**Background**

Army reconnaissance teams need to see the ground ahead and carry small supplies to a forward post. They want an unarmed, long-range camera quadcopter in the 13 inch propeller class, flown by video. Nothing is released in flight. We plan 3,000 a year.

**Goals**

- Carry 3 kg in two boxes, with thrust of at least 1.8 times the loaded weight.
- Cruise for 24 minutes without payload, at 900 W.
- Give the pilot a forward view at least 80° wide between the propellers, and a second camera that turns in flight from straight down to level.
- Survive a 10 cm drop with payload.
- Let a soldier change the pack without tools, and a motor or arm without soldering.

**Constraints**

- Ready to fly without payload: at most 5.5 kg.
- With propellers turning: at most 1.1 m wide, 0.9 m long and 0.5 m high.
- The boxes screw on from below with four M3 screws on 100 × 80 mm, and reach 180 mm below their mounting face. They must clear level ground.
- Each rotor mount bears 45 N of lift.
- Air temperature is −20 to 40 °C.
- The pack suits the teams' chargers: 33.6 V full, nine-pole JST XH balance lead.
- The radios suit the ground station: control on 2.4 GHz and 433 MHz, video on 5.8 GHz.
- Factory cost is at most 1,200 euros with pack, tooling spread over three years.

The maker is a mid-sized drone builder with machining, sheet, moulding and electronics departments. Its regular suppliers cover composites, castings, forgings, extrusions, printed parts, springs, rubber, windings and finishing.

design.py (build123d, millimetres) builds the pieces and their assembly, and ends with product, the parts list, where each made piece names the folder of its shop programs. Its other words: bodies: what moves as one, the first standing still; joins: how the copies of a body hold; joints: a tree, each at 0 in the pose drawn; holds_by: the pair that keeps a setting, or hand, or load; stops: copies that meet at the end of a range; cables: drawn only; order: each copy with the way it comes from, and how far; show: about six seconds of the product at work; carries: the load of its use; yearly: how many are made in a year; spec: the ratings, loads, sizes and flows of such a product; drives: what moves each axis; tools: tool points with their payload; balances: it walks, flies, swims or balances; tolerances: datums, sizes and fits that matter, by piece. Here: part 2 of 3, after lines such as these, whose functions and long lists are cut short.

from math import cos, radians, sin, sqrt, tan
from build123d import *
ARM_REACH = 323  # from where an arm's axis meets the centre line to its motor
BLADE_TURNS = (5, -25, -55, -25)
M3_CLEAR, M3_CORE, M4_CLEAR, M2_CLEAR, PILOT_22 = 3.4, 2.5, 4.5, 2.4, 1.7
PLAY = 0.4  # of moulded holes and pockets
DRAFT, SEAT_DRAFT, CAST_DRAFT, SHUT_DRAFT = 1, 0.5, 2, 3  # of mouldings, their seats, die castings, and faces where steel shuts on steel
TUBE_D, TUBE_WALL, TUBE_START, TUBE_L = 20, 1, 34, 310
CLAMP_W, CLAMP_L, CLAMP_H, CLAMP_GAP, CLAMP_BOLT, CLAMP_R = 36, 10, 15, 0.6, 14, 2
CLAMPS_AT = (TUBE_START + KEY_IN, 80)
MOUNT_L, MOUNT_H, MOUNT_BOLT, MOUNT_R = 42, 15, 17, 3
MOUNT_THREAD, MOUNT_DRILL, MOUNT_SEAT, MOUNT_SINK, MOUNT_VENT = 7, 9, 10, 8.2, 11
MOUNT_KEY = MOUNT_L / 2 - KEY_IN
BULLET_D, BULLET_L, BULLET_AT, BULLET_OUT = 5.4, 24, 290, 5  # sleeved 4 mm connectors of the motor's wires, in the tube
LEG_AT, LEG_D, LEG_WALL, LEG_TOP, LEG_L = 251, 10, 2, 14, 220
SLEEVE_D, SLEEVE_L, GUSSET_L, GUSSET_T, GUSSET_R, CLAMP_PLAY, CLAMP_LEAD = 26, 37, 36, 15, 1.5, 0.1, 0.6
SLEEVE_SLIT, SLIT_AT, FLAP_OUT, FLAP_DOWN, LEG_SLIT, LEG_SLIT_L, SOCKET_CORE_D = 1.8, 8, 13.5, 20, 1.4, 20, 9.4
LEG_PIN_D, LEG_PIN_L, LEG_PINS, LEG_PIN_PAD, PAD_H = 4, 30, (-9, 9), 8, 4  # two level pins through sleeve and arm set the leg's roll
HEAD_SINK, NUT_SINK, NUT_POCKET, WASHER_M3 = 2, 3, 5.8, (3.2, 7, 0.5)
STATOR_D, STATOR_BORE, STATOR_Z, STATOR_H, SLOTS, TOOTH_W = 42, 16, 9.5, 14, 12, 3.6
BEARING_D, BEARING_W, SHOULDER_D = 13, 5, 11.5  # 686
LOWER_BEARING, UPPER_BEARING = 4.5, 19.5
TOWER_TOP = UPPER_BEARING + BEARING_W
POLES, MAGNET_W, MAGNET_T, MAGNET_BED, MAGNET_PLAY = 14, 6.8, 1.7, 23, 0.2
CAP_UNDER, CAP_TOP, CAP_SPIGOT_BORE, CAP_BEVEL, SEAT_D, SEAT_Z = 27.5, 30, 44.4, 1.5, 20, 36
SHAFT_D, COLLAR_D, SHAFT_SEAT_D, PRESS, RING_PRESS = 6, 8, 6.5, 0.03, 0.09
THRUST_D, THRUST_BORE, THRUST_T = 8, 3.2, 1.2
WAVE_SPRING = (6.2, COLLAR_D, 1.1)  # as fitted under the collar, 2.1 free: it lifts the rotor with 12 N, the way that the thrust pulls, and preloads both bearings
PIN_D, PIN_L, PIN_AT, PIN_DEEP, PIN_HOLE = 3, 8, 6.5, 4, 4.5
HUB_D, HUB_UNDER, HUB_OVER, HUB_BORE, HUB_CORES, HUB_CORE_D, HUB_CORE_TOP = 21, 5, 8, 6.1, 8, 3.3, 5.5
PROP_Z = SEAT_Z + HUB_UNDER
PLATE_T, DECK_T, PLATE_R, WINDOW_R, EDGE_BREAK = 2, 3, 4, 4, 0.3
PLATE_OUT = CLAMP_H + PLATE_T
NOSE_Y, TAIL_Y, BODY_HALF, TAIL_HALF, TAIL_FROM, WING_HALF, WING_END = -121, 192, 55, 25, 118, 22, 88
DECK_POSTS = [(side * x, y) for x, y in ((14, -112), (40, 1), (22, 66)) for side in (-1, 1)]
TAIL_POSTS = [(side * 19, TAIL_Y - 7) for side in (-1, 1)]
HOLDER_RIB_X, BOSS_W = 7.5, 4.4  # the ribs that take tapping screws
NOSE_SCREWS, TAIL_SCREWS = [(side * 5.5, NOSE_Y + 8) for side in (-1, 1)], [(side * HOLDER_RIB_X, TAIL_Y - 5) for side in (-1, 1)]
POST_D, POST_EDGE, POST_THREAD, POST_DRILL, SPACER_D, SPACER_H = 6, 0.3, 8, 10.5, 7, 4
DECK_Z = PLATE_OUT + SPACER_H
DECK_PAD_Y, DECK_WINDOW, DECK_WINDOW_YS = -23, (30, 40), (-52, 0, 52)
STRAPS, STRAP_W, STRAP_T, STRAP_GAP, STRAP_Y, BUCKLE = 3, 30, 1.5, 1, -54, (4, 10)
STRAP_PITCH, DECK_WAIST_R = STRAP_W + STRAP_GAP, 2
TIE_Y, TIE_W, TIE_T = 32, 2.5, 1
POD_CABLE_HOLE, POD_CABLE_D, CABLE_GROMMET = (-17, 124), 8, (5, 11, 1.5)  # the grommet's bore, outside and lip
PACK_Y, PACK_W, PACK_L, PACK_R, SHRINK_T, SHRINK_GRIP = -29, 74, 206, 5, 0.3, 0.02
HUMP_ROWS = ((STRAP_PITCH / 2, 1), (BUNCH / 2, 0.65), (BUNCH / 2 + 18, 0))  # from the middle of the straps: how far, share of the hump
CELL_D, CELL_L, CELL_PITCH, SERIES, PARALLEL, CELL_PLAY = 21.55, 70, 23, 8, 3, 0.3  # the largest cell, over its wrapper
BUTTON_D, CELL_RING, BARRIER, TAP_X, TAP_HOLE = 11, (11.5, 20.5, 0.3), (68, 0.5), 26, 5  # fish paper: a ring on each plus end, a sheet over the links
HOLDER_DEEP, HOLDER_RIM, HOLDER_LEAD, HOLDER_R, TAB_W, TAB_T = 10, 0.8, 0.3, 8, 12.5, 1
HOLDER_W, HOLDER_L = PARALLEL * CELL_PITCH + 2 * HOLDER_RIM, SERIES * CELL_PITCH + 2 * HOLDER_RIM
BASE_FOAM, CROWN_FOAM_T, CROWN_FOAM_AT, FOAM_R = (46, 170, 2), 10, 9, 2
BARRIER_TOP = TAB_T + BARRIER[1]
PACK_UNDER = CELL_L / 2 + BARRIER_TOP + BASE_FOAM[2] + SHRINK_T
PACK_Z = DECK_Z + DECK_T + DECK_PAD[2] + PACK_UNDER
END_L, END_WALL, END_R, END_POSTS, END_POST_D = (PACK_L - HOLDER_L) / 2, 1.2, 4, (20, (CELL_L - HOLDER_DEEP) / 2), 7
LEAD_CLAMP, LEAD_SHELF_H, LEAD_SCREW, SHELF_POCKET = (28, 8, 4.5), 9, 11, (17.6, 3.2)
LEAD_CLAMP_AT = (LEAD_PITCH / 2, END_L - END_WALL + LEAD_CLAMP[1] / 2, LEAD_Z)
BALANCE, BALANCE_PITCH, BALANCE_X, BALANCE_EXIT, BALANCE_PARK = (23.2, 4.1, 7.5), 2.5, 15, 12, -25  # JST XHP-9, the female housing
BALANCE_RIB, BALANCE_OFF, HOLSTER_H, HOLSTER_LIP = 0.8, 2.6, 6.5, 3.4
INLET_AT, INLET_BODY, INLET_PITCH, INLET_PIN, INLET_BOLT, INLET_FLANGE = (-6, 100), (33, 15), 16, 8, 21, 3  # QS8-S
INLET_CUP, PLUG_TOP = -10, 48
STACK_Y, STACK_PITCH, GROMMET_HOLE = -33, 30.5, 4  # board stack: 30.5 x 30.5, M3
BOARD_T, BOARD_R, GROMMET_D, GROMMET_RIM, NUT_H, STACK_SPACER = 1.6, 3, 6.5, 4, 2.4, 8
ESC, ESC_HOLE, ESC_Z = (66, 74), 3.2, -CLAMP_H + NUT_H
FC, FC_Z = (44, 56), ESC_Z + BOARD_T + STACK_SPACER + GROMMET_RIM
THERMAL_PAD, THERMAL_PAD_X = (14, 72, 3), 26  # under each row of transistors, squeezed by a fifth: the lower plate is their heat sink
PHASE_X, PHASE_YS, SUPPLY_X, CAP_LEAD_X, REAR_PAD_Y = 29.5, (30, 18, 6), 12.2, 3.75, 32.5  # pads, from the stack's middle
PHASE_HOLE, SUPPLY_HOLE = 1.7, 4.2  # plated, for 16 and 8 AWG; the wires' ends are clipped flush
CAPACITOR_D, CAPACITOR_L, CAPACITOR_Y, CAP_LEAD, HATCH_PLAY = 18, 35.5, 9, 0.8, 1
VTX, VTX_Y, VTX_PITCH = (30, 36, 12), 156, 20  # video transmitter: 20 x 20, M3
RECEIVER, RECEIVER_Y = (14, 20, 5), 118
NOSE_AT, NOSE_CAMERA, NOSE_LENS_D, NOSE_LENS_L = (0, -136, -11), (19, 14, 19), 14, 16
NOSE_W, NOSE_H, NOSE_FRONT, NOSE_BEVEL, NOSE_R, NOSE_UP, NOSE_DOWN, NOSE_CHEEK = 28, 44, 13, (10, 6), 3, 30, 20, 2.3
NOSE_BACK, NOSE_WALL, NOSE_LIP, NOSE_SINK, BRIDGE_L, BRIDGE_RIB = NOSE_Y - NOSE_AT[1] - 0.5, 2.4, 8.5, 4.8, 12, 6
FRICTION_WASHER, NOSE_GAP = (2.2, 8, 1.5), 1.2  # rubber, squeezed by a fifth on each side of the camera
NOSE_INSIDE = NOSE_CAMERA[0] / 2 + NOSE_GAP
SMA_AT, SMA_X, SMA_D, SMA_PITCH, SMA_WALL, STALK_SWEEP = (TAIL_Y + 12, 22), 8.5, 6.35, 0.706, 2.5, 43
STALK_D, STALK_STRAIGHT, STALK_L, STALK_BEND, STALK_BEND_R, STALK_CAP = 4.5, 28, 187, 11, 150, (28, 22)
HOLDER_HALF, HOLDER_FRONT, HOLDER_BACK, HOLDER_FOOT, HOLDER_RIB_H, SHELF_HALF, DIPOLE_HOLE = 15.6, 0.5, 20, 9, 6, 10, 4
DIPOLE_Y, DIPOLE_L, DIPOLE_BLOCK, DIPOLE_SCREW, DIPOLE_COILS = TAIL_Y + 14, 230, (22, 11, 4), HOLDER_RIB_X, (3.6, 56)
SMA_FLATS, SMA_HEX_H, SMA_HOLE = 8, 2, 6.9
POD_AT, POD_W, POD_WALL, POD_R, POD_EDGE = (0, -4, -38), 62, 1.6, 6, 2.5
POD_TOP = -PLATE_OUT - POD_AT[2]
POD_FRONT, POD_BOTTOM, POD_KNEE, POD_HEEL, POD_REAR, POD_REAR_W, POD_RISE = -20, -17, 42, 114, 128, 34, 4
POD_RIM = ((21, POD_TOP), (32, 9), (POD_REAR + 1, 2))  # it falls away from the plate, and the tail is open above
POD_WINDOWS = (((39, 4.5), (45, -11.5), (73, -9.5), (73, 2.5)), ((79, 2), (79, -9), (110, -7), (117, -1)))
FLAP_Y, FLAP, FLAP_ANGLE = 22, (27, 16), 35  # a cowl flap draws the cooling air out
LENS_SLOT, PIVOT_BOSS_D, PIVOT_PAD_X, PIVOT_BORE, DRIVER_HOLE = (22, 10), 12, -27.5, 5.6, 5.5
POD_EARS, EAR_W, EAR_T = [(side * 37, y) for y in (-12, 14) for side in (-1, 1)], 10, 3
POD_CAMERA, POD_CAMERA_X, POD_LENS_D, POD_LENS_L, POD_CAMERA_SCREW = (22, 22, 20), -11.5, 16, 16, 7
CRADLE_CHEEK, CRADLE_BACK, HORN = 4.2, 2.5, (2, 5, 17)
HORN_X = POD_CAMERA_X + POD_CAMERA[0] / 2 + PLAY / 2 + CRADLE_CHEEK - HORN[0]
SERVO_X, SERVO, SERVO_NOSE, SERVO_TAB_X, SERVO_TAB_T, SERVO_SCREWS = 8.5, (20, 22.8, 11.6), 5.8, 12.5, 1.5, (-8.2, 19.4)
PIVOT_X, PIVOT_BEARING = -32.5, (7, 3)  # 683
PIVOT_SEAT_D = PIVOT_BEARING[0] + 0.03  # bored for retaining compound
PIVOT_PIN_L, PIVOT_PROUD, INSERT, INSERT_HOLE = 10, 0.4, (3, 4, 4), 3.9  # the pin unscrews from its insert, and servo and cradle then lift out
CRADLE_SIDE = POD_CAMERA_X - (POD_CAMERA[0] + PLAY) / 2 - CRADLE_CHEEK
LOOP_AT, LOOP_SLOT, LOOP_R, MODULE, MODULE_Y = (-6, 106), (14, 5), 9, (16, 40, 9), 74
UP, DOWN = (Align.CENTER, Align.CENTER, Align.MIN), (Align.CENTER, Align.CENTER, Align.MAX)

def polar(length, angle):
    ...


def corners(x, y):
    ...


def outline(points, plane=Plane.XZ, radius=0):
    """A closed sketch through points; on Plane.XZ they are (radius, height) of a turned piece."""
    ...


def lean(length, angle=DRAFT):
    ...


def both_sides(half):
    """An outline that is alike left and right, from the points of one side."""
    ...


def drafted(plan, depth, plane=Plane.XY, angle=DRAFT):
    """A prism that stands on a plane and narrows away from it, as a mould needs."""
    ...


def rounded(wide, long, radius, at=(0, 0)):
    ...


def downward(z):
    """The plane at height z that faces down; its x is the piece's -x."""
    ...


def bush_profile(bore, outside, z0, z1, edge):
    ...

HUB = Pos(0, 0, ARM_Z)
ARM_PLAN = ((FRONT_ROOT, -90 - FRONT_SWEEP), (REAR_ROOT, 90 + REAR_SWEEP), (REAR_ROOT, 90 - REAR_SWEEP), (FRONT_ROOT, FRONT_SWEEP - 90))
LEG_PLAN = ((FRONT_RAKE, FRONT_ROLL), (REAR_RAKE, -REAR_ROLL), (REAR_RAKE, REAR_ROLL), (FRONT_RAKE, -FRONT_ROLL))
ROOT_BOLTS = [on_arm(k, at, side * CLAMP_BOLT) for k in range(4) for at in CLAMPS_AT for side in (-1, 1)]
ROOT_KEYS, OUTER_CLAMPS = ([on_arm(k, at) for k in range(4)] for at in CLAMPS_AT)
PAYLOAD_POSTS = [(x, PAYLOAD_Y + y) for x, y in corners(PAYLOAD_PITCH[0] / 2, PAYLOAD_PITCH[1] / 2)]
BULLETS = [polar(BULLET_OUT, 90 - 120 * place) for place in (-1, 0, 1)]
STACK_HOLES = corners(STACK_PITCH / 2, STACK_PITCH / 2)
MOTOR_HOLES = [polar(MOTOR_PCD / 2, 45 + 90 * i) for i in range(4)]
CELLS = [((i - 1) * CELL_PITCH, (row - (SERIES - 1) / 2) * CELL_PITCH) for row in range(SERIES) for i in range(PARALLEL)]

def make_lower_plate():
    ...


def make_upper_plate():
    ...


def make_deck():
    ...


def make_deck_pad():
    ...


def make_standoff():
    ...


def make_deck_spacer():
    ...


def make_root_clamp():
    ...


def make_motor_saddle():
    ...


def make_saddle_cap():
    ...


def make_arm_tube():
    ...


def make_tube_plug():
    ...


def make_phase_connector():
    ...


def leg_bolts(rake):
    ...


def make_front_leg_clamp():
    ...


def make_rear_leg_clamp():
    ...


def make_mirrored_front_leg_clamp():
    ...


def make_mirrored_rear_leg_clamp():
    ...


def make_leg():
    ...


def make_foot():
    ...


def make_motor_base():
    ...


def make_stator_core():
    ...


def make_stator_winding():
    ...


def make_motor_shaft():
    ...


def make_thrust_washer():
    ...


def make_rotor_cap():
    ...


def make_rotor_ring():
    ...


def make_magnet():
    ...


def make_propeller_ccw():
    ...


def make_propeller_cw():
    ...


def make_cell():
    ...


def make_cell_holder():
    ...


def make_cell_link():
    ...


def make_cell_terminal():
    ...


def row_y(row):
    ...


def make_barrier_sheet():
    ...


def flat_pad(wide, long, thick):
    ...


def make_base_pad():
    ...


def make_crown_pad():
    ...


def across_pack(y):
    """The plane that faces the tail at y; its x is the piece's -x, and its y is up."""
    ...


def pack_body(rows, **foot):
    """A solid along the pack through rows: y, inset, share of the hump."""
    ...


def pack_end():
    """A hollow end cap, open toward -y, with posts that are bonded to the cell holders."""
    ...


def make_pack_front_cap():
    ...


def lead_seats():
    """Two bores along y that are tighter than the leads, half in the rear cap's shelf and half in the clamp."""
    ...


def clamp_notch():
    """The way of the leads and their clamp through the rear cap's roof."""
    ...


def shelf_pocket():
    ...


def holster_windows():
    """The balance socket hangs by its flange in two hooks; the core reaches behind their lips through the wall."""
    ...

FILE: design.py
def make_pack_rear_cap():
    (wide, deep, _), (x, _, z) = LEAD_CLAMP, LEAD_CLAMP_AT
    reach, hook = BALANCE_OFF + BALANCE[1] / 2 + BALANCE_RIB + PLAY + END_WALL, END_WALL + HOLSTER_LIP - PLAY
    with BuildPart() as cap:
        add(pack_end())
        add(clamp_notch(), mode=Mode.SUBTRACT)
        add(drafted(rounded(wide, LEAD_SHELF_H, 0.5, (-x, z - LEAD_SHELF_H / 2)), deep, across_pack(END_L - END_WALL), SEAT_DRAFT))
        add(shelf_pocket(), mode=Mode.SUBTRACT)
        with Locations(LEAD_CLAMP_AT):
            add(lead_seats(), mode=Mode.SUBTRACT)
            with GridLocations(2 * LEAD_SCREW, 0, 2, 1):
                Hole(PILOT_22 / 2, LEAD_SHELF_H - 2)
        with Locations((BALANCE_X, END_L, BALANCE_EXIT)):  # the balance lead comes out here, and is fixed with hot melt
            Box(BALANCE[0], 2 * END_WALL + 1, 2, mode=Mode.SUBTRACT)
        with Locations((BALANCE_X, 0, BALANCE_PARK + HOLSTER_H / 2)), GridLocations(BALANCE[0] + 2 * (PLAY + END_WALL) - hook, 0, 2, 1):
            add(drafted(rounded(hook, HOLSTER_H, 0.5), reach, across_pack(END_L), SEAT_DRAFT))
        add(holster_windows(), mode=Mode.SUBTRACT)
    return cap.part


def make_lead_clamp():
    with BuildPart() as clamp:  # squeezes both leads by a tenth, so that no pull reaches the terminals
        add(drafted(rounded(*LEAD_CLAMP[:2], 1), LEAD_CLAMP[2]))
        add(lead_seats(), mode=Mode.SUBTRACT)
        with GridLocations(2 * LEAD_SCREW, 0, 2, 1):
            Hole(M2_CLEAR / 2 + 0.1)
    return clamp.part


def make_pack_sleeve():
    grip = END_L - END_R
    ends = [(way * y, inset, 0) for way in (-1, 1) for y, inset in ((HOLDER_L / 2, 0), (HOLDER_L / 2 + grip, lean(grip)))]
    rows = sorted(ends + [(STRAP_Y - PACK_Y + way * y, 0, share) for way in (-1, 1) for y, share in HUMP_ROWS])
    with BuildPart() as sleeve:
        add(pack_body(rows))
        add(pack_body([(y, inset + SHRINK_T, hump) for y, inset, hump in rows]), mode=Mode.SUBTRACT)
    return sleeve.part


def make_balance_socket():
    wide, thick, high = BALANCE
    with BuildPart() as socket:  # its mouth is on z = 0, and its contacts lie inside
        Box(*BALANCE, align=UP)
        with Locations((0, 0, high)):
            Box(wide + 2 * BALANCE_RIB, thick, 1, align=DOWN)
        with Locations((0, thick / 2)), GridLocations(SERIES * BALANCE_PITCH, 0, 2, 1):  # keys
            Box(1, BALANCE_RIB, high, align=(Align.CENTER, Align.MIN, Align.MIN))
        with GridLocations(BALANCE_PITCH, 0, SERIES + 1, 1):
            Box(1, 1, 5, align=UP, mode=Mode.SUBTRACT)
    return socket.part


def strap(inner, outer):
    """Round the pack and the deck, with its edges on these shares of the hump; its tail doubles back over the top."""
    def loop(grow):
        return pack_body([(-STRAP_W / 2, -grow, inner), (STRAP_W / 2, -grow, outer)], under=PACK_Z - DECK_Z, foot_r=0.1)

    with BuildPart() as band:
        add(loop(2 * STRAP_T))
        Box(2 * PACK_W, 2 * STRAP_W, 2 * PACK_UNDER, align=DOWN, mode=Mode.SUBTRACT)
        add(loop(STRAP_T))
        with Locations(((PACK_W + BUCKLE[0]) / 2 + STRAP_T / 2, 0)):
            Box(BUCKLE[0], STRAP_W, BUCKLE[1])
        add(loop(0), mode=Mode.SUBTRACT)
    return band.part


def make_strap():
    return strap(HUMP_ROWS[0][1], HUMP_ROWS[1][1])


def make_middle_strap():
    return strap(HUMP_ROWS[0][1], HUMP_ROWS[0][1])


def make_power_inlet():
    wide, deep = INLET_BODY
    with BuildPart() as inlet:  # z = 0 is the panel's face; it comes through from below, with its leads on
        with BuildSketch(Plane.XY.offset(-PLATE_T)):
            RectangleRounded(2 * INLET_BOLT + 8, deep + 3, 4)
            with Locations((-INLET_BOLT, 0), (INLET_BOLT, 0)):
                Circle(M3_CLEAR / 2, mode=Mode.SUBTRACT)
        extrude(amount=-INLET_FLANGE)
        with BuildSketch(Plane.XY.offset(-PLATE_T)):
            RectangleRounded(wide, deep, 2)
        extrude(amount=20 + PLATE_T)
        with BuildSketch(Plane.XY.offset(4)):
            RectangleRounded(wide - 2.4, deep - 2.4, 1)
        extrude(amount=16, mode=Mode.SUBTRACT)
        with Locations((0, 0, INLET_CUP)), GridLocations(INLET_PITCH, 0, 2, 1):
            Cylinder(INLET_PIN / 2, 28, align=UP)
    return inlet.part


def make_pack_plug():
    wide, deep = INLET_BODY
    with BuildPart() as plug:
        with BuildSketch(Plane.XY.offset(4)):
            RectangleRounded(wide - 2.4, deep - 2.4, 1)
        extrude(amount=16)
        with BuildSketch(Plane.XY.offset(20)):
            RectangleRounded(wide, deep, 2)
        extrude(amount=PLUG_TOP - 20)
        with GridLocations(INLET_PITCH, 0, 2, 1):
            Cylinder(INLET_PIN / 2, 19, align=UP, mode=Mode.SUBTRACT)
        with Locations(*[(side * wide / 2, 0, z) for side in (-1, 1) for z in (24, 27, 30)]):
            Box(1.2, deep, 1.2, mode=Mode.SUBTRACT)
    return plug.part


# Electronics


def stack_board(size, hole):
    with BuildPart() as board:
        with BuildSketch():
            RectangleRounded(*size, BOARD_R)
            with Locations(*STACK_HOLES):
                Circle(hole / 2, mode=Mode.SUBTRACT)
        extrude(amount=BOARD_T)
    return board.part


def make_speed_controller():
    with BuildPart() as board:
        add(stack_board(ESC, ESC_HOLE))
        with Locations(*[spot for y in PHASE_YS for spot in corners(PHASE_X, y)]):
            Hole(PHASE_HOLE / 2)
        with Locations((-SUPPLY_X, REAR_PAD_Y), (SUPPLY_X, REAR_PAD_Y)):
            Hole(SUPPLY_HOLE / 2)
    return board.part


def make_flight_controller():
    return stack_board(FC, GROMMET_HOLE)


def make_thermal_pad():
    return flat_pad(*THERMAL_PAD)


def make_grommet():
    with BuildPart() as grommet:
        revolve(outline(bush_profile(3, GROMMET_D, -GROMMET_RIM, BOARD_T + GROMMET_RIM, 0.6)), Axis.Z)
        revolve(outline(bush_profile(GROMMET_HOLE, 2 * GROMMET_D, 0, BOARD_T, 0)), Axis.Z, mode=Mode.SUBTRACT)
    return grommet.part


def make_cable_grommet():
    bore, outside, lip = CABLE_GROMMET
    with BuildPart() as grommet:
        revolve(outline(bush_profile(bore, outside, -lip, PLATE_T + lip, 0.6)), Axis.Z)
        revolve(outline(bush_profile(POD_CABLE_D, 2 * outside, 0, PLATE_T, 0)), Axis.Z, mode=Mode.SUBTRACT)
    return grommet.part


def make_capacitor():
    axis, pad, reach = (CAPACITOR_D - CAP_LEAD) / 2, ESC_Z + BOARD_T + CLAMP_H, CAPACITOR_Y - STACK_Y - REAR_PAD_Y + 2
    crank = [(0, axis), (-1.5, axis), (-4, pad), (-reach, pad)]
    with BuildPart() as capacitor:  # lies along +y on z = 0; its leads are cranked down on the speed controller's pads
        with BuildSketch(Plane.XZ), Locations((0, CAPACITOR_D / 2)):
            Circle(CAPACITOR_D / 2)
        extrude(amount=-CAPACITOR_L)
        fillet(capacitor.edges().filter_by(GeomType.CIRCLE), 1)
        lead = crank + [(y - CAP_LEAD / 2 * (0 < i < 3), z + CAP_LEAD) for i, (y, z) in enumerate(crank)][::-1]
        for side in (-1, 1):
            extrude(outline(lead, Plane.YZ.offset(side * CAP_LEAD_X)), CAP_LEAD / 2, both=True)
    return capacitor.part


def make_cable_tie():
    r = CAPACITOR_D / 2
    with BuildPart() as tie:  # round the capacitor and under the plate
        with BuildSketch(Plane.XZ):
            for grow, mode in ((TIE_T, Mode.ADD), (0, Mode.SUBTRACT)):
                with Locations((0, r)):
                    Circle(r + grow, mode=mode)
                    Rectangle(2 * (r + grow), r + PLATE_T + grow, align=(Align.CENTER, Align.MAX), mode=mode)
        extrude(amount=TIE_W / 2, both=True)
    return tie.part


def make_video_transmitter():
    with BuildPart() as unit:
        with BuildSketch():
            RectangleRounded(*VTX[:2], 2)
        extrude(amount=VTX[2])
        with Locations((0, 0, VTX[2])), GridLocations(0, 4, 1, 8):
            Box(VTX[0], 2.4, 4, align=DOWN, mode=Mode.SUBTRACT)
        with Locations(*corners(VTX_PITCH / 2, VTX_PITCH / 2)):
            Cylinder(3 / 2, 6.5, align=UP, mode=Mode.SUBTRACT)
    return unit.part


def sleeved_module(size):
    with BuildPart() as module:
        Box(*size, align=UP)
        fillet(module.edges().filter_by(Axis.Y), 1.5)
    return module.part


def make_receiver():
    return sleeved_module(RECEIVER)


def make_pod_module():
    return sleeved_module(MODULE)


# Nose


def nose_block(wall, front, half, past=0):
    """The shroud's outside, or with its wall the room in it; half is its half width at the pivot."""
    back, knee, top = NOSE_BACK + past, NOSE_BEVEL[0] - NOSE_FRONT + wall / 3, NOSE_H / 2 - wall
    brow = top - lean(NOSE_BACK - knee)
    side = [(top + lean(past), back), (brow, knee), (brow - NOSE_BEVEL[1] * (knee + front) / NOSE_BEVEL[0], -front)]
    with BuildPart() as block:
        with BuildSketch(Plane.YZ) as profile:
            add(outline([(y, z) for z, y in both_sides(side)], Plane.XY))
            fillet([v for v in profile.vertices() if v.X < 0], NOSE_R - wall * 0.8)
        extrude(amount=NOSE_W, both=True)
        extrude(outline(both_sides([(half + lean(y, SEAT_DRAFT), y) for y in (-NOSE_H, NOSE_H)]), Plane.XY), NOSE_H, both=True, mode=Mode.INTERSECT)
    return block.part


def nose_room():
    return nose_block(NOSE_WALL, NOSE_LIP, NOSE_INSIDE, NOSE_WALL)


def make_nose_bracket():
    lens, half, floor, roof = NOSE_LENS_D / 2, NOSE_W / 2, -CLAMP_H - NOSE_AT[2], CLAMP_H - NOSE_AT[2]
    post, screws = DECK_POSTS[0][1] - NOSE_AT[1] - (POST_D + PLAY) / 2, [(x, y - NOSE_AT[1], roof) for x, y in NOSE_SCREWS]

    def stop_face(angle, side):
        (ay, az), (by, bz) = polar(3 * NOSE_FRONT, 180 - angle), polar(lens, 180 - angle - side * 90)
        return [(by, bz), (ay + by, az + bz)][::side]

    def rib(x0, x1, under, long):
        """It runs back from the shroud under the upper plate."""
        with BuildPart() as part:
            add(drafted(outline([(-x0, under), (-x0, roof + 1), (-x1, roof + 1), (-x1, under)], Plane.XY), long, across_pack(NOSE_BACK), SEAT_DRAFT))
            split(bisect_by=Plane.XY.offset(roof), keep=Keep.BOTTOM)
        return part.part

    with BuildPart() as mouth:  # the hood and the chin stop the lens
        extrude(outline(stop_face(NOSE_UP, 1) + stop_face(-NOSE_DOWN, -1), Plane.YZ), NOSE_W, both=True)
        extrude(outline(both_sides([(NOSE_INSIDE - lean(NOSE_LIP, SEAT_DRAFT) + lean(y), -NOSE_LIP - y) for y in (0, NOSE_FRONT)]), Plane.XY), NOSE_H, both=True, mode=Mode.INTERSECT)
    with BuildPart() as bracket:  # the origin is the camera's pivot
        add(nose_block(0, NOSE_FRONT, half))
        with Locations((0, NOSE_BACK, roof)):
            Box(NOSE_W, NOSE_WALL, BRIDGE_RIB, align=(Align.CENTER, Align.MAX, Align.MAX))
        add(nose_room(), mode=Mode.SUBTRACT)
        add(mouth.part, mode=Mode.SUBTRACT)
        add(rib(-NOSE_INSIDE, NOSE_INSIDE, roof - NOSE_WALL, BRIDGE_L))  # a bridge between the standoffs, which two screws draw up to the plate
        add(rib(-half, half, roof - NOSE_WALL, post - NOSE_BACK))
        for x, _, _ in screws:
            add(rib(x - BOSS_W / 2, x + BOSS_W / 2, roof - BRIDGE_RIB, BRIDGE_L))
        for side in (-1, 1):  # the cheeks run on between the plates, and butt on the standoffs
            add(rib(*sorted((side * (NOSE_INSIDE + PLAY), side * half)), floor, post - NOSE_BACK))
        with Locations(*screws):
            Hole(PILOT_22 / 2, BRIDGE_RIB)
        for cheek in (Plane.YZ, Plane.ZY):
            with Locations(cheek.offset(NOSE_W)):
                CounterBoreHole(M2_CLEAR / 2, NOSE_SINK / 2, NOSE_W - NOSE_INSIDE - NOSE_CHEEK, NOSE_W)
    return bracket.part


def make_nose_camera():
    r = NOSE_LENS_D / 2
    with BuildPart() as camera:
        Box(*NOSE_CAMERA)
        fillet(camera.edges().filter_by(Axis.Y), 2)
        revolve(outline([(0, 0), (r, 0), (r, -NOSE_LENS_L), (r - 1.5, -NOSE_LENS_L), (r - 2, 1.5 - NOSE_LENS_L), (0, 1.5 - NOSE_LENS_L)], Plane.XY), Axis.Y)
        for side in (Plane.YZ, Plane.ZY):
            with Locations(side.offset(NOSE_CAMERA[0] / 2)):
                Hole(2 / 2, 4.5)
    return camera.part


def make_lens():
    with BuildPart() as lens:
        with BuildSketch(Plane.XZ):
            with BuildLine():
                Polyline((0, 1.5), (0, 0), (NOSE_LENS_D / 2 - 2, 0))
                TangentArc((0, 1.5), (NOSE_LENS_D / 2 - 2, 0), tangent=(1, 0))
            make_face()
        revolve(axis=Axis.Z)
    return lens.part


# Tail


def on_shelf(along, out):
    """A point (y, z) of the antenna holder, from the middle of its slanted shelf."""
    (ay, az), (by, bz) = polar(along, -STALK_SWEEP), polar(out, 90 - STALK_SWEEP)
    return SMA_AT[0] - TAIL_Y + ay + by, SMA_AT[1] + az + bz


SHELF = Plane(Pos(0, *on_shelf(0, 0)) * Rot(-STALK_SWEEP, 0, 0))


def holder_room():
    """Open to the front. Each side wall bears on a flat of its jack, and keeps it from turning."""
    front, floor, back = -HOLDER_FOOT - 1, SMA_WALL - CLAMP_H, HOLDER_BACK - SMA_WALL
    high, low = on_shelf(1 - SHELF_HALF, -SMA_WALL), on_shelf(SHELF_HALF, -SMA_WALL)
    half = SMA_X + (SMA_FLATS + PLAY / 2) / 2
    with BuildPart() as room:
        extrude(outline([(front, floor - lean(back - front)), (back, floor), low, high, (front, high[1] + lean(high[0] - front))], Plane.YZ), HOLDER_HALF, both=True)
        extrude(outline(both_sides([(half + lean(back - y, SEAT_DRAFT), y) for y in (front, HOLDER_BACK)]), Plane.XY), 3 * CLAMP_H, both=True, mode=Mode.INTERSECT)
        jack_seat = room.faces().sort_by_distance(SHELF.origin)[0]
        fillet([e for e in room.edges() if e.center().Y > front + 1 and (e not in jack_seat.edges() or abs(e.center().X) < 1)], SMA_WALL / 2)
    return room.part


def antenna_holder_moulding():
    high, low = on_shelf(-SHELF_HALF, 0), on_shelf(SHELF_HALF, 0)
    side = [(-HOLDER_FOOT, -CLAMP_H), (HOLDER_BACK, -CLAMP_H), (HOLDER_BACK, low[1] - 2), low, high, (HOLDER_FRONT, high[1] + lean(high[0] - HOLDER_FRONT)), (HOLDER_FRONT, CLAMP_H),
            (-HOLDER_FOOT, CLAMP_H - lean(HOLDER_FOOT + HOLDER_FRONT))]
    plan = both_sides([(HOLDER_HALF - lean(abs(y - HOLDER_FRONT)), y) for y in (-HOLDER_FOOT, HOLDER_FRONT, HOLDER_BACK)])
    with BuildPart() as holder:  # the origin is at the plates' rear edge; its foot stands between the tail's standoffs
        extrude(outline(side, Plane.YZ), HOLDER_HALF, both=True)
        extrude(outline(plan, Plane.XY), 3 * CLAMP_H, both=True, mode=Mode.INTERSECT)
        add(holder_room(), mode=Mode.SUBTRACT)
        for x in (-HOLDER_RIB_X, HOLDER_RIB_X):
            add(drafted(rounded(BOSS_W + PLAY, HOLDER_RIB_H - 1, 0.5, (x, (HOLDER_RIB_H + 1) / 2 - CLAMP_H)), HOLDER_BACK + HOLDER_FOOT - 1, Plane.XZ.offset(1 - HOLDER_BACK), SEAT_DRAFT))
        with Locations(downward(-CLAMP_H)):
            with Locations(*[(side * HOLDER_RIB_X, y - TAIL_Y) for side in (-1, 1) for y in (TAIL_SCREWS[0][1], DIPOLE_Y)]):
                Hole(PILOT_22 / 2, HOLDER_RIB_H)
            with Locations((0, DIPOLE_Y - TAIL_Y)):
                Hole(DIPOLE_HOLE / 2, HOLDER_RIB_H)
    return holder.part


def make_antenna_holder():
    with BuildPart() as holder:
        add(antenna_holder_moulding())
        with Locations(SHELF), GridLocations(2 * SMA_X, 0, 2, 1):
            Hole(SMA_HOLE / 2, SMA_WALL + 1)
    return holder.part


def make_antenna_jack():
    with BuildPart() as jack:  # z = 0 is the shelf's face
        revolve(outline([(0, -11), (2, -11), (2, -SMA_WALL - 1), (SMA_D / 2, -SMA_WALL - 1), (SMA_D / 2, 8.5), (0, 8.5)]), Axis.Z)
        with BuildSketch(Plane.XY.offset(-SMA_WALL)):
            RegularPolygon(SMA_FLATS / 2, 6, major_radius=False, rotation=30)
        extrude(amount=-SMA_HEX_H)
    return jack.part


def make_jack_nut():
    return nut(SMA_D, SMA_FLATS, SMA_HEX_H)


def make_stalk_antenna():
    with BuildPart() as antenna:
        with BuildSketch(Plane.XY.offset(3.5)):
            RegularPolygon(SMA_FLATS / 2, 6, major_radius=False)
        extrude(amount=8)
        revolve(outline([(0, 11), (3.4, 11), (3.4, 20), (STALK_D / 2, 24), (0, 24)]), Axis.Z)
        with BuildLine(Plane.XZ) as stalk:
            Line((0, 22), (0, STALK_STRAIGHT))
            JernArc((0, STALK_STRAIGHT), (0, 1), STALK_BEND_R, -STALK_BEND)
        x, z = STALK_BEND_R - polar(STALK_BEND_R, STALK_BEND)[0], STALK_STRAIGHT + polar(STALK_BEND_R, STALK_BEND)[1]
        with BuildSketch(Plane.XY.offset(22)):
            Circle(STALK_D / 2)
        sweep(path=stalk.wire())
        with Locations(Pos(x, 0, z) * Rot(0, STALK_BEND, 0)):
            Cylinder(STALK_D / 2, STALK_L, align=UP)
            with Locations((0, 0, STALK_L)):
                add(stalk_cap())
        Cylinder(SMA_D / 2, 8.5, align=UP, mode=Mode.SUBTRACT)
    return antenna.part


def stalk_cap():
    with BuildPart() as cap:
        Cylinder(STALK_CAP[0] / 2, STALK_CAP[1])
        fillet(cap.edges().filter_by(GeomType.CIRCLE), 7)
    return cap.part


def make_dipole():
    with BuildPart() as dipole:
        with BuildSketch():
            RectangleRounded(*DIPOLE_BLOCK[:2], 2)
        extrude(amount=-DIPOLE_BLOCK[2])
        with Locations((0, 3.5, -DIPOLE_BLOCK[2] / 2)):
            Cylinder(1.2, DIPOLE_L, rotation=(0, 90, 0))
            Cylinder(DIPOLE_COILS[0] / 2, DIPOLE_COILS[1], rotation=(0, 90, 0))  # loading coils tune it down to 433 MHz
        with GridLocations(2 * DIPOLE_SCREW, 0, 2, 1):
            Hole(M2_CLEAR / 2)
    return dipole.part


# Camera pod


def keel(y):
    """The height of the pod's underside, from its knee to its heel."""
    return POD_BOTTOM + lean(y - POD_KNEE, POD_RISE)


def pod_body(wall):
    """The pod's outside, or with its wall the room in it, before the rim is cut."""
    plan = both_sides([(POD_W / 2, POD_FRONT), (POD_W / 2, POD_RIM[1][0]), (POD_REAR_W / 2, POD_REAR)])
    under = [(POD_FRONT - 1, POD_BOTTOM), (POD_KNEE, POD_BOTTOM), (POD_HEEL, keel(POD_HEEL)), (POD_REAR + 1, POD_RIM[2][1] - 7)]
    with BuildSketch() as top:
        add(outline(plan, Plane.XY, POD_R))
        if wall:
            offset(amount=-wall)
    with BuildSketch(Plane.YZ) as side:
        add(outline([*under, (POD_REAR + 1, 2 * POD_TOP), (POD_FRONT - 1, 2 * POD_TOP)], Plane.XY))
        fillet([v for v in side.vertices() if POD_FRONT < v.X < POD_REAR], 3 * POD_R)
        if wall:
            offset(amount=-wall)
    with BuildPart() as body:
        add(drafted(top.sketch, 2 * POD_TOP, downward(POD_TOP)))
        extrude(side.sketch, POD_W, both=True, mode=Mode.INTERSECT)
        fillet([e for e in body.edges() if sum(abs(face.normal_at(e.center()).Z) > 0.5 for face in body.faces() if e in face.edges()) == 1 and e.center().Z < 0], POD_EDGE - wall)
    return body.part


def over_pod_rim():
    with BuildPart() as air:
        extrude(outline([(-POD_REAR, POD_TOP), *POD_RIM, (2 * POD_REAR, POD_RIM[-1][1]), (2 * POD_REAR, POD_REAR), (-POD_REAR, POD_REAR)], Plane.YZ), 2 * POD_W, both=True)
    return air.part


def lens_slot():
    """The lens swings here, from the floor up into the front."""
    wide, reach = LENS_SLOT
    return drafted(rounded(wide, 2 * POD_REAR_W, 4, (POD_CAMERA_X, reach + 1 - POD_REAR_W)), reach - POD_BOTTOM + 1, Plane.XY.offset(POD_BOTTOM - 1), SHUT_DRAFT)


def flap_well(sunk):
    """What lies over the cowl flap's upper face, or with its wall over the lower one."""
    floor, (wide, long) = POD_BOTTOM + POD_WALL, FLAP
    with BuildPart() as well:
        add(drafted(rounded(wide, long, 1, (0, FLAP_Y + long / 2)), long, downward(floor), SHUT_DRAFT))
        split(bisect_by=Plane(Pos(0, FLAP_Y, floor) * Rot(-FLAP_ANGLE, 0, 0)).offset(-sunk))
    return well.part


def pod_windows():
    with BuildPart() as windows:
        for window in POD_WINDOWS:
            extrude(outline(window, Plane.YZ, 2), POD_W, both=True)
    return windows.part


def servo_holes():
    """Pilots for the servo's screws, and the driver's way to them through the wall."""
    with BuildPart() as holes:
        with Locations(Plane.YZ.offset(SERVO_TAB_X)), Locations(*[(y, 0) for y in SERVO_SCREWS]):
            Cylinder(PILOT_22 / 2, 2 * BOSS_W + 1)
            with Locations((0, 0, SERVO_TAB_T)):
                Cylinder(DRIVER_HOLE / 2, POD_W, align=UP)
    return holes.part


def pod_moulding():
    floor, boss = POD_BOTTOM + POD_WALL, PIVOT_BOSS_D / 2
    with BuildSketch() as ears:
        for _, y in POD_EARS[::2]:
            with Locations((0, y)):
                SlotCenterToCenter(2 * POD_EARS[1][0], EAR_W)
        with Locations(*POD_EARS):
            Circle(M3_CLEAR / 2, mode=Mode.SUBTRACT)
    with BuildPart() as pod:
        add(pod_body(0))
        extrude(Plane.XY.offset(POD_TOP) * ears.sketch, -EAR_T)
        with Locations(Plane.ZY.offset(POD_W / 2 - POD_WALL)):
            Cone(boss, boss - lean(POD_WALL, SHUT_DRAFT), -PIVOT_X - POD_W / 2 + POD_WALL, align=UP)
        add(pod_body(POD_WALL), mode=Mode.SUBTRACT)
        add(over_pod_rim(), mode=Mode.SUBTRACT)
        pad = POD_W / 2 - POD_WALL + PIVOT_PAD_X
        add(drafted(rounded(pad + 0.6, PIVOT_BOSS_D, 0.5, (PIVOT_PAD_X - (pad + 0.6) / 2, 0)), boss - floor + 0.4, Plane.XY.offset(floor - 0.4), SEAT_DRAFT))
        for y in SERVO_SCREWS:  # the servo's posts, and a web between them
            add(drafted(rounded(BOSS_W, BOSS_W, 0.5, (SERVO_TAB_X - BOSS_W / 2 + 0.1, y + (0.1 if y > 0 else -0.1))), SERVO[2] / 2 - floor, Plane.XY.offset(floor), SEAT_DRAFT))
        add(drafted(rounded(POD_WALL, SERVO_SCREWS[1] - SERVO_SCREWS[0], 0.5, (SERVO_TAB_X - BOSS_W / 2, sum(SERVO_SCREWS) / 2)), -SERVO[2] / 2 - PLAY - floor, Plane.XY.offset(floor)))
        add(flap_well(POD_WALL))
        for way in (flap_well(0), lens_slot(), pod_windows(), servo_holes()):
            add(way, mode=Mode.SUBTRACT)
        with BuildSketch(), Locations(LOOP_AT):
            SlotOverall(*LOOP_SLOT)
        extrude(amount=POD_BOTTOM, mode=Mode.SUBTRACT)
        with Locations(Plane.ZY.offset(-PIVOT_X)):
            Hole(PIVOT_BORE / 2, 2 * PIVOT_BEARING[1])
    return pod.part


def make_pod():
    with BuildPart() as pod:
        add(pod_moulding())
        with Locations(Plane.ZY.offset(-PIVOT_X)):
            Hole(PIVOT_SEAT_D / 2, PIVOT_BEARING[1])
    return pod.part


def cradle_room():
    half, top = (POD_CAMERA[0] + PLAY) / 2, POD_CAMERA[2] / 2
    with BuildPart() as room:
        with BuildSketch(Plane.XZ), Locations((POD_CAMERA_X, 0)):
            Polygon(*both_sides([(half + lean(2 * top + 2, SEAT_DRAFT), -top - 2), (half, top)]), align=None)
        extrude(amount=POD_CAMERA[1], both=True)
    return room.part


def horn_pocket():
    with BuildPart() as pocket:  # the servo's horn drives through it
        with BuildSketch(Plane.YZ.offset(HORN_X)):
            SlotOverall(HORN[2] + PLAY, HORN[1] + PLAY)
            Circle(3.5 + PLAY / 2)
        extrude(amount=HORN[0])
    return pocket.part


def cradle_block():
    half, back = POD_CAMERA[1] / 2, POD_CAMERA[2] / 2 + CRADLE_BACK
    with BuildPart() as block:
        with BuildSketch(Plane.YZ.offset(POD_CAMERA_X)):
            with BuildLine():
                Polyline(*both_sides([(half, 0), (half - lean(back, SHUT_DRAFT), back)]))
                ThreePointArc((-half, 0), (0, -half), (half, 0))
            make_face()
        extrude(amount=POD_CAMERA_X - CRADLE_SIDE, both=True)
    return block.part


def make_camera_cradle():
    half, top = POD_CAMERA[1] / 2, POD_CAMERA[2] / 2
    with BuildPart() as cradle:
        add(cradle_block())
        add(cradle_room(), mode=Mode.SUBTRACT)
        with Locations((POD_CAMERA_X, 0, top)):
            with Locations((0, half, 0)):
                Box(8, 10, 10, mode=Mode.SUBTRACT)  # cable
            with GridLocations(2 * POD_CAMERA_SCREW, 0, 2, 1):
                Hole(M2_CLEAR / 2)
        add(horn_pocket(), mode=Mode.SUBTRACT)
        with Locations(Plane.ZY.offset(-CRADLE_SIDE)):
            Hole(INSERT_HOLE / 2, CRADLE_CHEEK + 1)
    return cradle.part


def make_pivot_insert():
    bore, outside, length = INSERT
    with BuildPart() as insert:  # knurled, and set with heat
        revolve(outline(bush_profile(bore, outside, -length, 0, 0)), Axis.Z)
    return insert.part


def make_pivot_pin():
    with BuildPart() as pin:  # a headless screw: the slot is on z = 0, the plain shank runs in the bearing
        revolve(outline(bush_profile(0, PIN_D, 0, PIVOT_PIN_L, 0.3)), Axis.Z)
        Box(PIN_D, 0.5, 1, align=UP, mode=Mode.SUBTRACT)
    return pin.part


def make_pod_camera():
    r, top = POD_LENS_D / 2, POD_CAMERA[2] / 2
    with BuildPart() as camera:  # looks down
        Box(*POD_CAMERA)
        fillet(camera.edges().filter_by(Axis.Z), 2)
        revolve(outline([(0, -top), (r, -top), (r, -POD_LENS_L), (r - 1, -POD_LENS_L), (6, 2 - POD_LENS_L), (0, 2 - POD_LENS_L)]), Axis.Z)
        with Locations((0, 0, top)), GridLocations(2 * POD_CAMERA_SCREW, 0, 2, 1):
            Hole(2 / 2, 5)
    return camera.part


def make_servo_case():
    with BuildPart() as case:  # the output's axis is x
        with Locations((SERVO_X, -SERVO_NOSE, 0)):
            Box(*SERVO, align=(Align.MIN, Align.MIN, Align.CENTER))
        with BuildSketch(Plane.YZ.offset(SERVO_X)):
            Circle(SERVO_NOSE - 0.1)
            with Locations((6, 0)):
                Circle(3)
        extrude(amount=HORN_X + HORN[0] + 0.5 - SERVO_X)
        with BuildSketch(Plane.YZ.offset(SERVO_TAB_X)):
            with Locations((sum(SERVO_SCREWS) / 2, 0)):
                Rectangle(SERVO_SCREWS[1] - SERVO_SCREWS[0] + 4.4, SERVO[2])
            with Locations(*[(y, 0) for y in SERVO_SCREWS]):
                Circle(M2_CLEAR / 2, mode=Mode.SUBTRACT)
        extrude(amount=SERVO_TAB_T)
        with Locations(Plane.YZ):
            Cylinder(2.45, SERVO_X + 4, align=UP, mode=Mode.SUBTRACT)
    return case.part


def make_servo_output():
    with BuildPart() as output:
        with BuildSketch(Plane.YZ.offset(HORN_X)):
            SlotOverall(HORN[2], HORN[1])
            Circle(3.5)
        extrude(amount=HORN[0])
        with Locations(Plane.YZ.offset(HORN_X)):
            Cylinder(2.4, SERVO_X + 4 - HORN_X, align=UP)
    return output.part


# Standard parts


def screw(kind, d, length):
    """ISO 4762 cap, ISO 7380 button or ISO 10642 countersunk socket screw, or a pan-head tapping screw."""
    head, key = {("cap", 2): ([(1.9, 0), (1.9, 1.8), (1.7, 2)], 1.5), ("cap", 3): ([(2.75, 0), (2.75, 2.7), (2.5, 3)], 2.5),
                 ("button", 3): ([(2.85, 0), (2.85, 0.25), (2.2, 1.1), (1.3, 1.65)], 2), ("button", 4): ([(3.8, 0), (3.8, 0.35), (2.9, 1.5), (1.7, 2.2)], 2.5),
                 ("sunk", 3): ([(3.36, 0)], 2), ("pan", 2.2): ([(2.1, 0), (2.1, 1), (1.4, 1.8)], 1.4)}[kind, d]
    top, tip = head[-1][1], 0.8 * d if kind == "pan" else 0.12 * d
    with BuildPart() as part:
        revolve(outline([(0, -length), (max(d / 2 - tip, 0.2), -length), (d / 2, tip - length), (d / 2, -1.86 if kind == "sunk" else 0), *head, (0, top)]), Axis.Z)
        with BuildSketch(Plane.XY.offset(top)):
            RegularPolygon(key / 2, 6, major_radius=False)
        extrude(amount=-0.45 * d, mode=Mode.SUBTRACT)
    return part.part


def nut(d, flats, high, collar=0):
    with BuildPart() as part:
        with BuildSketch():
            RegularPolygon(flats / 2, 6, major_radius=False)
        extrude(amount=high)
        if collar:
            with Locations((0, 0, high)):
                Cone(0.47 * flats, 0.4 * flats, collar, align=UP)
        Hole(d / 2)
    return part.part


def ring(bore, outside, high, edge=0):
    """A washer, a pin, a spring as fitted, or one ring of a ball bearing."""
    with BuildPart() as part:
        revolve(outline(bush_profile(bore, outside, 0, high, edge)), Axis.Z)
    return part.part

FLIP = Rot(180, 0, 0)
ARMS = [HUB * Pos(0, root) * Rot(0, 0, heading) for root, heading in ARM_PLAN]
MOUNTS = [arm * Pos(ARM_REACH, 0) for arm in ARMS]
MOTORS = [mount * Pos(0, 0, MOUNT_H) for mount in MOUNTS]
ROTORS = [Pos(motor.position) * Rot(0, 0, turn) for motor, turn in zip(MOTORS, BLADE_TURNS)]
LEG_CLAMPS = [arm * Pos(LEG_AT, 0) * Rot(roll, 0, 0) for arm, (_, roll) in zip(ARMS, LEG_PLAN)]
LEGS = [clamp * Rot(0, -rake, 0) * Pos(0, 0, -LEG_TOP) for clamp, (rake, _) in zip(LEG_CLAMPS, LEG_PLAN)]
LEG_BOLTS = [[clamp * Pos(x, 0, z) * Rot(90 if roll > 0 else -90, 0, 0) for x, z in leg_bolts(rake)] for clamp, (rake, roll) in zip(LEG_CLAMPS, LEG_PLAN)]  # z: toward the head
SLEEVE_SEATS = [place * Pos(0, 0, FLAP_OUT) for *sleeve, _ in LEG_BOLTS for place in sleeve]
PINCH_SEATS = [pinch * Pos(0, 0, GUSSET_T / 2 - HEAD_SINK) for *_, pinch in LEG_BOLTS]
STACK, PACK, INLET = HUB * Pos(0, STACK_Y), HUB * Pos(0, PACK_Y, PACK_Z), HUB * Pos(*INLET_AT, PLATE_OUT)
PACK_REAR = PACK * Pos(0, HOLDER_L / 2)
CELL_PLACES = [PACK * Pos(x, y) * Rot(0, 180 * (i // PARALLEL % 2), 0) for i, (x, y) in enumerate(CELLS)]
NOSE, POD = HUB * Pos(*NOSE_AT), HUB * Pos(*POD_AT)
POD_MODULE = POD * Pos(0, MODULE_Y, keel(MODULE_Y)) * Rot(POD_RISE, 0, 0) * Pos(0, 0, POD_WALL)
JACKS = [HUB * Pos(side * SMA_X, *SMA_AT) * Rot(-STALK_SWEEP, 0, 0) * Rot(0, 0, 90 - side * 90) for side in (-1, 1)]
LINK_ROWS = [(-1, row) for row in range(0, SERIES, 2)] + [(1, row) for row in range(1, SERIES - 1, 2)]  # under or over the cells, first row joined


def pack_face(side):
    """The plane of the cells' upper (1) or lower (-1) ends."""
    return PACK * Pos(0, 0, side * CELL_L / 2) * Rot(90 - side * 90, 0, 0)


if __name__ == "__main__":
    root_clamp, arm_tube, tube_plug, saddle, saddle_cap = make_root_clamp(), make_arm_tube(), make_tube_plug(), make_motor_saddle(), make_saddle_cap()
    leg, foot, leg_pin, connector, thermal_pad = make_leg(), make_foot(), ring(2.6, LEG_PIN_D, LEG_PIN_L, 0.4), make_phase_connector(), make_thermal_pad()
    base, core, winding, shaft, thrust_washer = make_motor_base(), make_stator_core(), make_stator_winding(), make_motor_shaft(), make_thrust_washer()
    rotor_cap, rotor_ring, magnet, prop_ccw, prop_cw = make_rotor_cap(), make_rotor_ring(), make_magnet(), make_propeller_ccw(), make_propeller_cw()
    standoff, spacer, grommet, side_strap = make_standoff(), make_deck_spacer(), make_grommet(), make_strap()
    cell, holder, link, terminal, crown_pad = make_cell(), make_cell_holder(), make_cell_link(), make_cell_terminal(), make_crown_pad()
    jack, jack_nut, antenna, lens = make_antenna_jack(), make_jack_nut(), make_stalk_antenna(), make_lens()
    cell_ring, barrier, wave_spring, washer_m3, stack_spacer = ring(*CELL_RING), make_barrier_sheet(), ring(*WAVE_SPRING), ring(*WASHER_M3), nut(3, 5.5, STACK_SPACER)
    outer_686, inner_686, pin = ring(8.6, BEARING_D, BEARING_W, 0.3), ring(SHAFT_D, 8.2, BEARING_W), ring(0, PIN_D, PIN_L, 0.3)
    washer_m6, locknut_m6, locknut_m3, nut_m3 = ring(6.4, 12, 1.6), nut(6, 10, 5.2, 1.8), nut(3, 5.5, 2.4, 1.6), nut(3, 5.5, NUT_H)
    cap_m2x6, cap_m3x16, cap_m3x20, cap_m3x25, cap_m3x40 = screw("cap", 2, 6), *(screw("cap", 3, length) for length in (16, 20, 25, 40))
    button_m3x6, button_m3x8, button_m3x10, button_m3x30 = (screw("button", 3, length) for length in (6, 8, 10, 30))
    button_m4x10, sunk_m3x16, tapping_short, tapping_long = screw("button", 4, 10), screw("sunk", 3, 16), screw("pan", 2.2, 6.5), screw("pan", 2.2, 9.5)
    assembly = Compound(children=[
        HUB * Pos(0, 0, -PLATE_OUT) * make_lower_plate(),  # Lower plate-1
        HUB * Pos(0, 0, CLAMP_H) * make_upper_plate(),  # Upper plate-1
        HUB * Pos(0, 0, DECK_Z) * make_deck(),  # Deck-1
        HUB * Pos(0, DECK_PAD_Y, DECK_Z + DECK_T) * make_deck_pad(),  # Deck pad-1
        *[HUB * Pos(x, y, -CLAMP_H) * standoff for x, y in DECK_POSTS + TAIL_POSTS + PAYLOAD_POSTS],  # Standoff
        *[HUB * Pos(x, y, -PLATE_OUT) * FLIP * button_m3x8 for x, y in DECK_POSTS + TAIL_POSTS],  # Standoff screw
        *[HUB * Pos(x, y, PLATE_OUT) * button_m3x8 for x, y in TAIL_POSTS + PAYLOAD_POSTS],  # Standoff screw
        *[HUB * Pos(x, y, PLATE_OUT) * spacer for x, y in DECK_POSTS],  # Deck spacer
        *[HUB * Pos(x, y, DECK_Z + DECK_T) * sunk_m3x16 for x, y in DECK_POSTS],  # Deck screw
        *[arm * Pos(at, 0) * half * root_clamp for half in (FLIP, Location()) for arm in ARMS for at in CLAMPS_AT],  # Root clamp
        *[HUB * Pos(x, y, -PLATE_OUT) * FLIP * button_m3x6 for x, y in OUTER_CLAMPS],  # Root clamp screw
        *[HUB * Pos(x, y, PLATE_OUT) * button_m3x6 for pair in zip(ROOT_KEYS, OUTER_CLAMPS) for x, y in pair],  # Root clamp screw
        *[HUB * Pos(x, y, PLATE_OUT) * cap_m3x40 for x, y in ROOT_BOLTS],  # Root bolt
        *[HUB * Pos(x, y, -PLATE_OUT) * FLIP * locknut_m3 for x, y in ROOT_BOLTS],  # Root nut
        *[HUB * Pos(x, y, -PLATE_OUT) * FLIP * button_m3x10 for x, y in ROOT_KEYS],  # Root locating screw
        *[arm * Pos(TUBE_START, 0) * arm_tube for arm in ARMS],  # Arm tube
        *[arm * Pos(at, 0) * Rot(0, turn, 0) * tube_plug for arm in ARMS for at, turn in ((TUBE_START, 90), (TUBE_START + TUBE_L, -90))],  # Tube plug
        *[arm * Pos(BULLET_AT, y, z) * connector for arm in ARMS for y, z in BULLETS],  # Phase connector
        *[mount * saddle for mount in MOUNTS],  # Motor saddle
        *[mount * FLIP * saddle_cap for mount in MOUNTS],  # Saddle cap
        *[mount * Pos(x, y, -MOUNT_H) * FLIP * cap_m3x20 for mount in MOUNTS for x, y in corners(MOUNT_BOLT, CLAMP_BOLT)],  # Saddle screw
        *[mount * Pos(MOUNT_KEY, 0, -MOUNT_H) * FLIP * button_m3x8 for mount in MOUNTS],  # Saddle locating screw
        LEG_CLAMPS[0] * make_front_leg_clamp(),  # Front leg clamp-1
        LEG_CLAMPS[1] * make_mirrored_rear_leg_clamp(),  # Mirrored rear leg clamp-1
        LEG_CLAMPS[2] * make_rear_leg_clamp(),  # Rear leg clamp-1
        LEG_CLAMPS[3] * make_mirrored_front_leg_clamp(),  # Mirrored front leg clamp-1
        *[arm * Pos(LEG_AT + x, LEG_PIN_L / 2) * Rot(90, 0, 0) * leg_pin for arm in ARMS for x in LEG_PINS],  # Leg pin
        *[place * Pos(0, 0, WASHER_M3[2]) * cap_m3x25 for place in SLEEVE_SEATS],  # Sleeve bolt
        *[place * Pos(0, 0, WASHER_M3[2]) * cap_m3x16 for place in PINCH_SEATS],  # Leg bolt
        *[place * washer_m3 for place in SLEEVE_SEATS + PINCH_SEATS],  # Leg washer
        *[place * Pos(0, 0, NUT_SINK - GUSSET_T / 2) * Rot(180, 0, 30) * locknut_m3 for places in LEG_BOLTS for place in places],  # Leg nut
        *[place * leg for place in LEGS],  # Leg
        *[place * Pos(0, 0, -LEG_L) * foot for place in LEGS],  # Foot
        *[motor * base for motor in MOTORS],  # Motor base
        *[mount * Pos(x, y, MOUNT_SEAT) * FLIP * button_m4x10 for mount in MOUNTS for x, y in MOTOR_HOLES],  # Motor screw
        *[motor * Pos(0, 0, STATOR_Z) * core for motor in MOTORS],  # Stator core
        *[motor * Pos(0, 0, STATOR_Z) * winding for motor in MOTORS],  # Stator winding
        *[motor * Pos(0, 0, z) * outer_686 for motor in MOTORS for z in (LOWER_BEARING, UPPER_BEARING)],  # Motor bearing outer ring
        *[motor * Pos(0, 0, z) * inner_686 for motor in MOTORS for z in (LOWER_BEARING, UPPER_BEARING)],  # Motor bearing inner ring
        *[rotor * shaft for rotor in ROTORS],  # Motor shaft
        *[rotor * Pos(0, 0, TOWER_TOP) * wave_spring for rotor in ROTORS],  # Wave spring
        *[rotor * Pos(0, 0, LOWER_BEARING - THRUST_T) * thrust_washer for rotor in ROTORS],  # Thrust washer
        *[rotor * Pos(0, 0, LOWER_BEARING - THRUST_T) * FLIP * button_m3x6 for rotor in ROTORS],  # Shaft screw
        *[rotor * rotor_cap for rotor in ROTORS],  # Rotor cap
        *[rotor * rotor_ring for rotor in ROTORS],  # Rotor ring
        *[rotor * Rot(0, 0, 360 * i / POLES) * Pos(MAGNET_BED - MAGNET_T / 2, 0, STATOR_Z) * magnet for rotor in ROTORS for i in range(POLES)],  # Magnet
        *[rotor * Pos(x, 0, SEAT_Z - PIN_DEEP) * pin for rotor in ROTORS for x in (-PIN_AT, PIN_AT)],  # Drive pin
        *[ROTORS[k] * Pos(0, 0, PROP_Z) * prop_ccw for k in (0, 2)],  # Propeller CCW
        *[ROTORS[k] * Pos(0, 0, PROP_Z) * prop_cw for k in (1, 3)],  # Propeller CW
        *[rotor * Pos(0, 0, PROP_Z + HUB_OVER) * washer_m6 for rotor in ROTORS],  # Propeller washer
        *[rotor * Pos(0, 0, PROP_Z + HUB_OVER + 1.6) * locknut_m6 for rotor in ROTORS],  # Propeller nut
        *[STACK * Pos(x, y, -PLATE_OUT) * FLIP * button_m3x30 for x, y in STACK_HOLES],  # Stack screw
        *[STACK * Pos(x, y, -CLAMP_H) * nut_m3 for x, y in STACK_HOLES],  # Stack nut
        *[STACK * Pos(x, 0, -CLAMP_H) * thermal_pad for x in (-THERMAL_PAD_X, THERMAL_PAD_X)],  # Thermal pad
        *[STACK * Pos(x, y, ESC_Z + BOARD_T) * stack_spacer for x, y in STACK_HOLES],  # Stack spacer
        *[STACK * Pos(x, y, FC_Z) * grommet for x, y in STACK_HOLES],  # Grommet
        *[STACK * Pos(x, y, FC_Z + BOARD_T + GROMMET_RIM) * locknut_m3 for x, y in STACK_HOLES],  # Stack locknut
        STACK * Pos(0, 0, ESC_Z) * make_speed_controller(),  # Speed controller-1
        STACK * Pos(0, 0, FC_Z) * make_flight_controller(),  # Flight controller-1
        HUB * Pos(0, CAPACITOR_Y, -CLAMP_H) * make_capacitor(),  # Capacitor-1
        HUB * Pos(0, TIE_Y, -CLAMP_H) * make_cable_tie(),  # Cable tie-1
        HUB * Pos(*POD_CABLE_HOLE, -PLATE_OUT) * make_cable_grommet(),  # Cable grommet-1
        HUB * Pos(0, VTX_Y, -CLAMP_H) * make_video_transmitter(),  # Video transmitter-1
        *[HUB * Pos(x, VTX_Y + y, -PLATE_OUT) * FLIP * button_m3x6 for x, y in corners(VTX_PITCH / 2, VTX_PITCH / 2)],  # Transmitter screw
        HUB * Pos(0, RECEIVER_Y, -CLAMP_H) * make_receiver(),  # Receiver-1
        INLET * make_power_inlet(),  # Power inlet-1
        *[INLET * Pos(x, 0) * button_m3x10 for x in (-INLET_BOLT, INLET_BOLT)],  # Inlet screw
        *[INLET * Pos(x, 0, -PLATE_T - INLET_FLANGE) * FLIP * locknut_m3 for x in (-INLET_BOLT, INLET_BOLT)],  # Inlet nut
        INLET * make_pack_plug(),  # Pack plug-1
        *[place * cell for place in CELL_PLACES],  # Cell
        *[place * Pos(0, 0, CELL_L / 2 - CELL_RING[2]) * cell_ring for place in CELL_PLACES],  # Insulating ring
        *[pack_face(side) * holder for side in (-1, 1)],  # Cell holder
        *[pack_face(side) * Pos(0, side * row_y(row + 0.5)) * link for side, row in LINK_ROWS],  # Cell link
        *[pack_face(1) * Pos(0, row_y(row)) * Rot(0, 0, turn) * terminal for row, turn in ((0, 180), (SERIES - 1, 0))],  # Cell terminal
        *[pack_face(side) * Pos(0, 0, TAB_T) * barrier for side in (-1, 1)],  # Barrier sheet
        pack_face(-1) * Pos(0, 0, BARRIER_TOP) * make_base_pad(),  # Base pad-1
        *[pack_face(1) * Pos(x - CROWN_FOAM_T / 2, STRAP_Y - PACK_Y, BARRIER_TOP) * Plane.YZ.location * crown_pad for x in (-CROWN_FOAM_AT, CROWN_FOAM_AT)],  # Crown pad
        PACK * Pos(0, -HOLDER_L / 2) * Rot(0, 0, 180) * make_pack_front_cap(),  # Pack front cap-1
        PACK_REAR * make_pack_rear_cap(),  # Pack rear cap-1
        PACK_REAR * Pos(*LEAD_CLAMP_AT) * make_lead_clamp(),  # Lead clamp-1
        *[PACK_REAR * Pos(*LEAD_CLAMP_AT) * Pos(x, 0, LEAD_CLAMP[2]) * tapping_long for x in (-LEAD_SCREW, LEAD_SCREW)],  # Lead clamp screw
        PACK_REAR * Pos(BALANCE_X, END_L + BALANCE_OFF, BALANCE_PARK) * make_balance_socket(),  # Balance socket-1
        PACK * make_pack_sleeve(),  # Pack sleeve-1
        *[HUB * Pos(0, STRAP_Y, PACK_Z) * Rot(0, 0, turn) * Pos(0, STRAP_PITCH) * side_strap for turn in (180, 0)],  # Strap
        HUB * Pos(0, STRAP_Y, PACK_Z) * make_middle_strap(),  # Middle strap-1
        NOSE * make_nose_bracket(),  # Nose bracket-1
        NOSE * make_nose_camera(),  # Nose camera-1
        NOSE * Pos(0, 1.5 - NOSE_LENS_L) * Rot(90, 0, 0) * lens,  # Nose lens-1
        *[NOSE * Rot(0, side * 90, 0) * Pos(0, 0, NOSE_INSIDE - (NOSE_GAP + FRICTION_WASHER[2]) / 2) * ring(*FRICTION_WASHER) for side in (-1, 1)],  # Friction washer
        *[NOSE * Rot(0, side * 90, 0) * Pos(0, 0, NOSE_INSIDE + NOSE_CHEEK) * cap_m2x6 for side in (-1, 1)],  # Nose camera screw
        HUB * Pos(0, TAIL_Y) * make_antenna_holder(),  # Antenna holder-1
        *[HUB * Pos(x, y, PLATE_OUT) * tapping_short for x, y in NOSE_SCREWS],  # Bracket screw
        *[HUB * Pos(x, y, -PLATE_OUT) * FLIP * tapping_short for x, y in TAIL_SCREWS],  # Bracket screw
        *[place * jack for place in JACKS],  # Antenna jack
        *[place * jack_nut for place in JACKS],  # Jack nut
        JACKS[0] * antenna,  # Stalk antenna-1
        JACKS[1] * antenna,  # Radio stalk antenna-1
        HUB * Pos(0, DIPOLE_Y, -CLAMP_H) * make_dipole(),  # Dipole-1
        *[HUB * Pos(x, DIPOLE_Y, -CLAMP_H - DIPOLE_BLOCK[2]) * FLIP * tapping_long for x in (-DIPOLE_SCREW, DIPOLE_SCREW)],  # Dipole screw
        POD * make_pod(),  # Pod-1
        *[POD * Pos(x, y, POD_TOP + PLATE_T) * Rot(0, 0, 30) * locknut_m3 for x, y in POD_EARS],  # Pod nut
        *[POD * Pos(x, y, POD_TOP - EAR_T) * FLIP * button_m3x10 for x, y in POD_EARS],  # Pod screw
        POD_MODULE * make_pod_module(),  # Pod module-1
        POD * make_servo_case(),  # Servo case-1
        POD * make_servo_output(),  # Servo output-1
        *[POD * Pos(SERVO_TAB_X + SERVO_TAB_T, y) * Rot(0, 90, 0) * tapping_short for y in SERVO_SCREWS],  # Servo screw
        POD * make_camera_cradle(),  # Camera cradle-1
        POD * Pos(POD_CAMERA_X, 0) * make_pod_camera(),  # Pod camera-1
        POD * Pos(POD_CAMERA_X, 0, 2 - POD_LENS_L) * FLIP * lens,  # Pod lens-1
        *[POD * Pos(POD_CAMERA_X + x, 0, POD_CAMERA[2] / 2 + CRADLE_BACK) * cap_m2x6 for x in (-POD_CAMERA_SCREW, POD_CAMERA_SCREW)],  # Pod camera screw
        POD * Pos(PIVOT_X, 0) * Rot(0, 90, 0) * ring(4.7, *PIVOT_BEARING, 0.3),  # Pivot bearing outer ring-1
        POD * Pos(PIVOT_X, 0) * Rot(0, 90, 0) * ring(PIN_D, 4.3, PIVOT_BEARING[1]),  # Pivot bearing inner ring-1
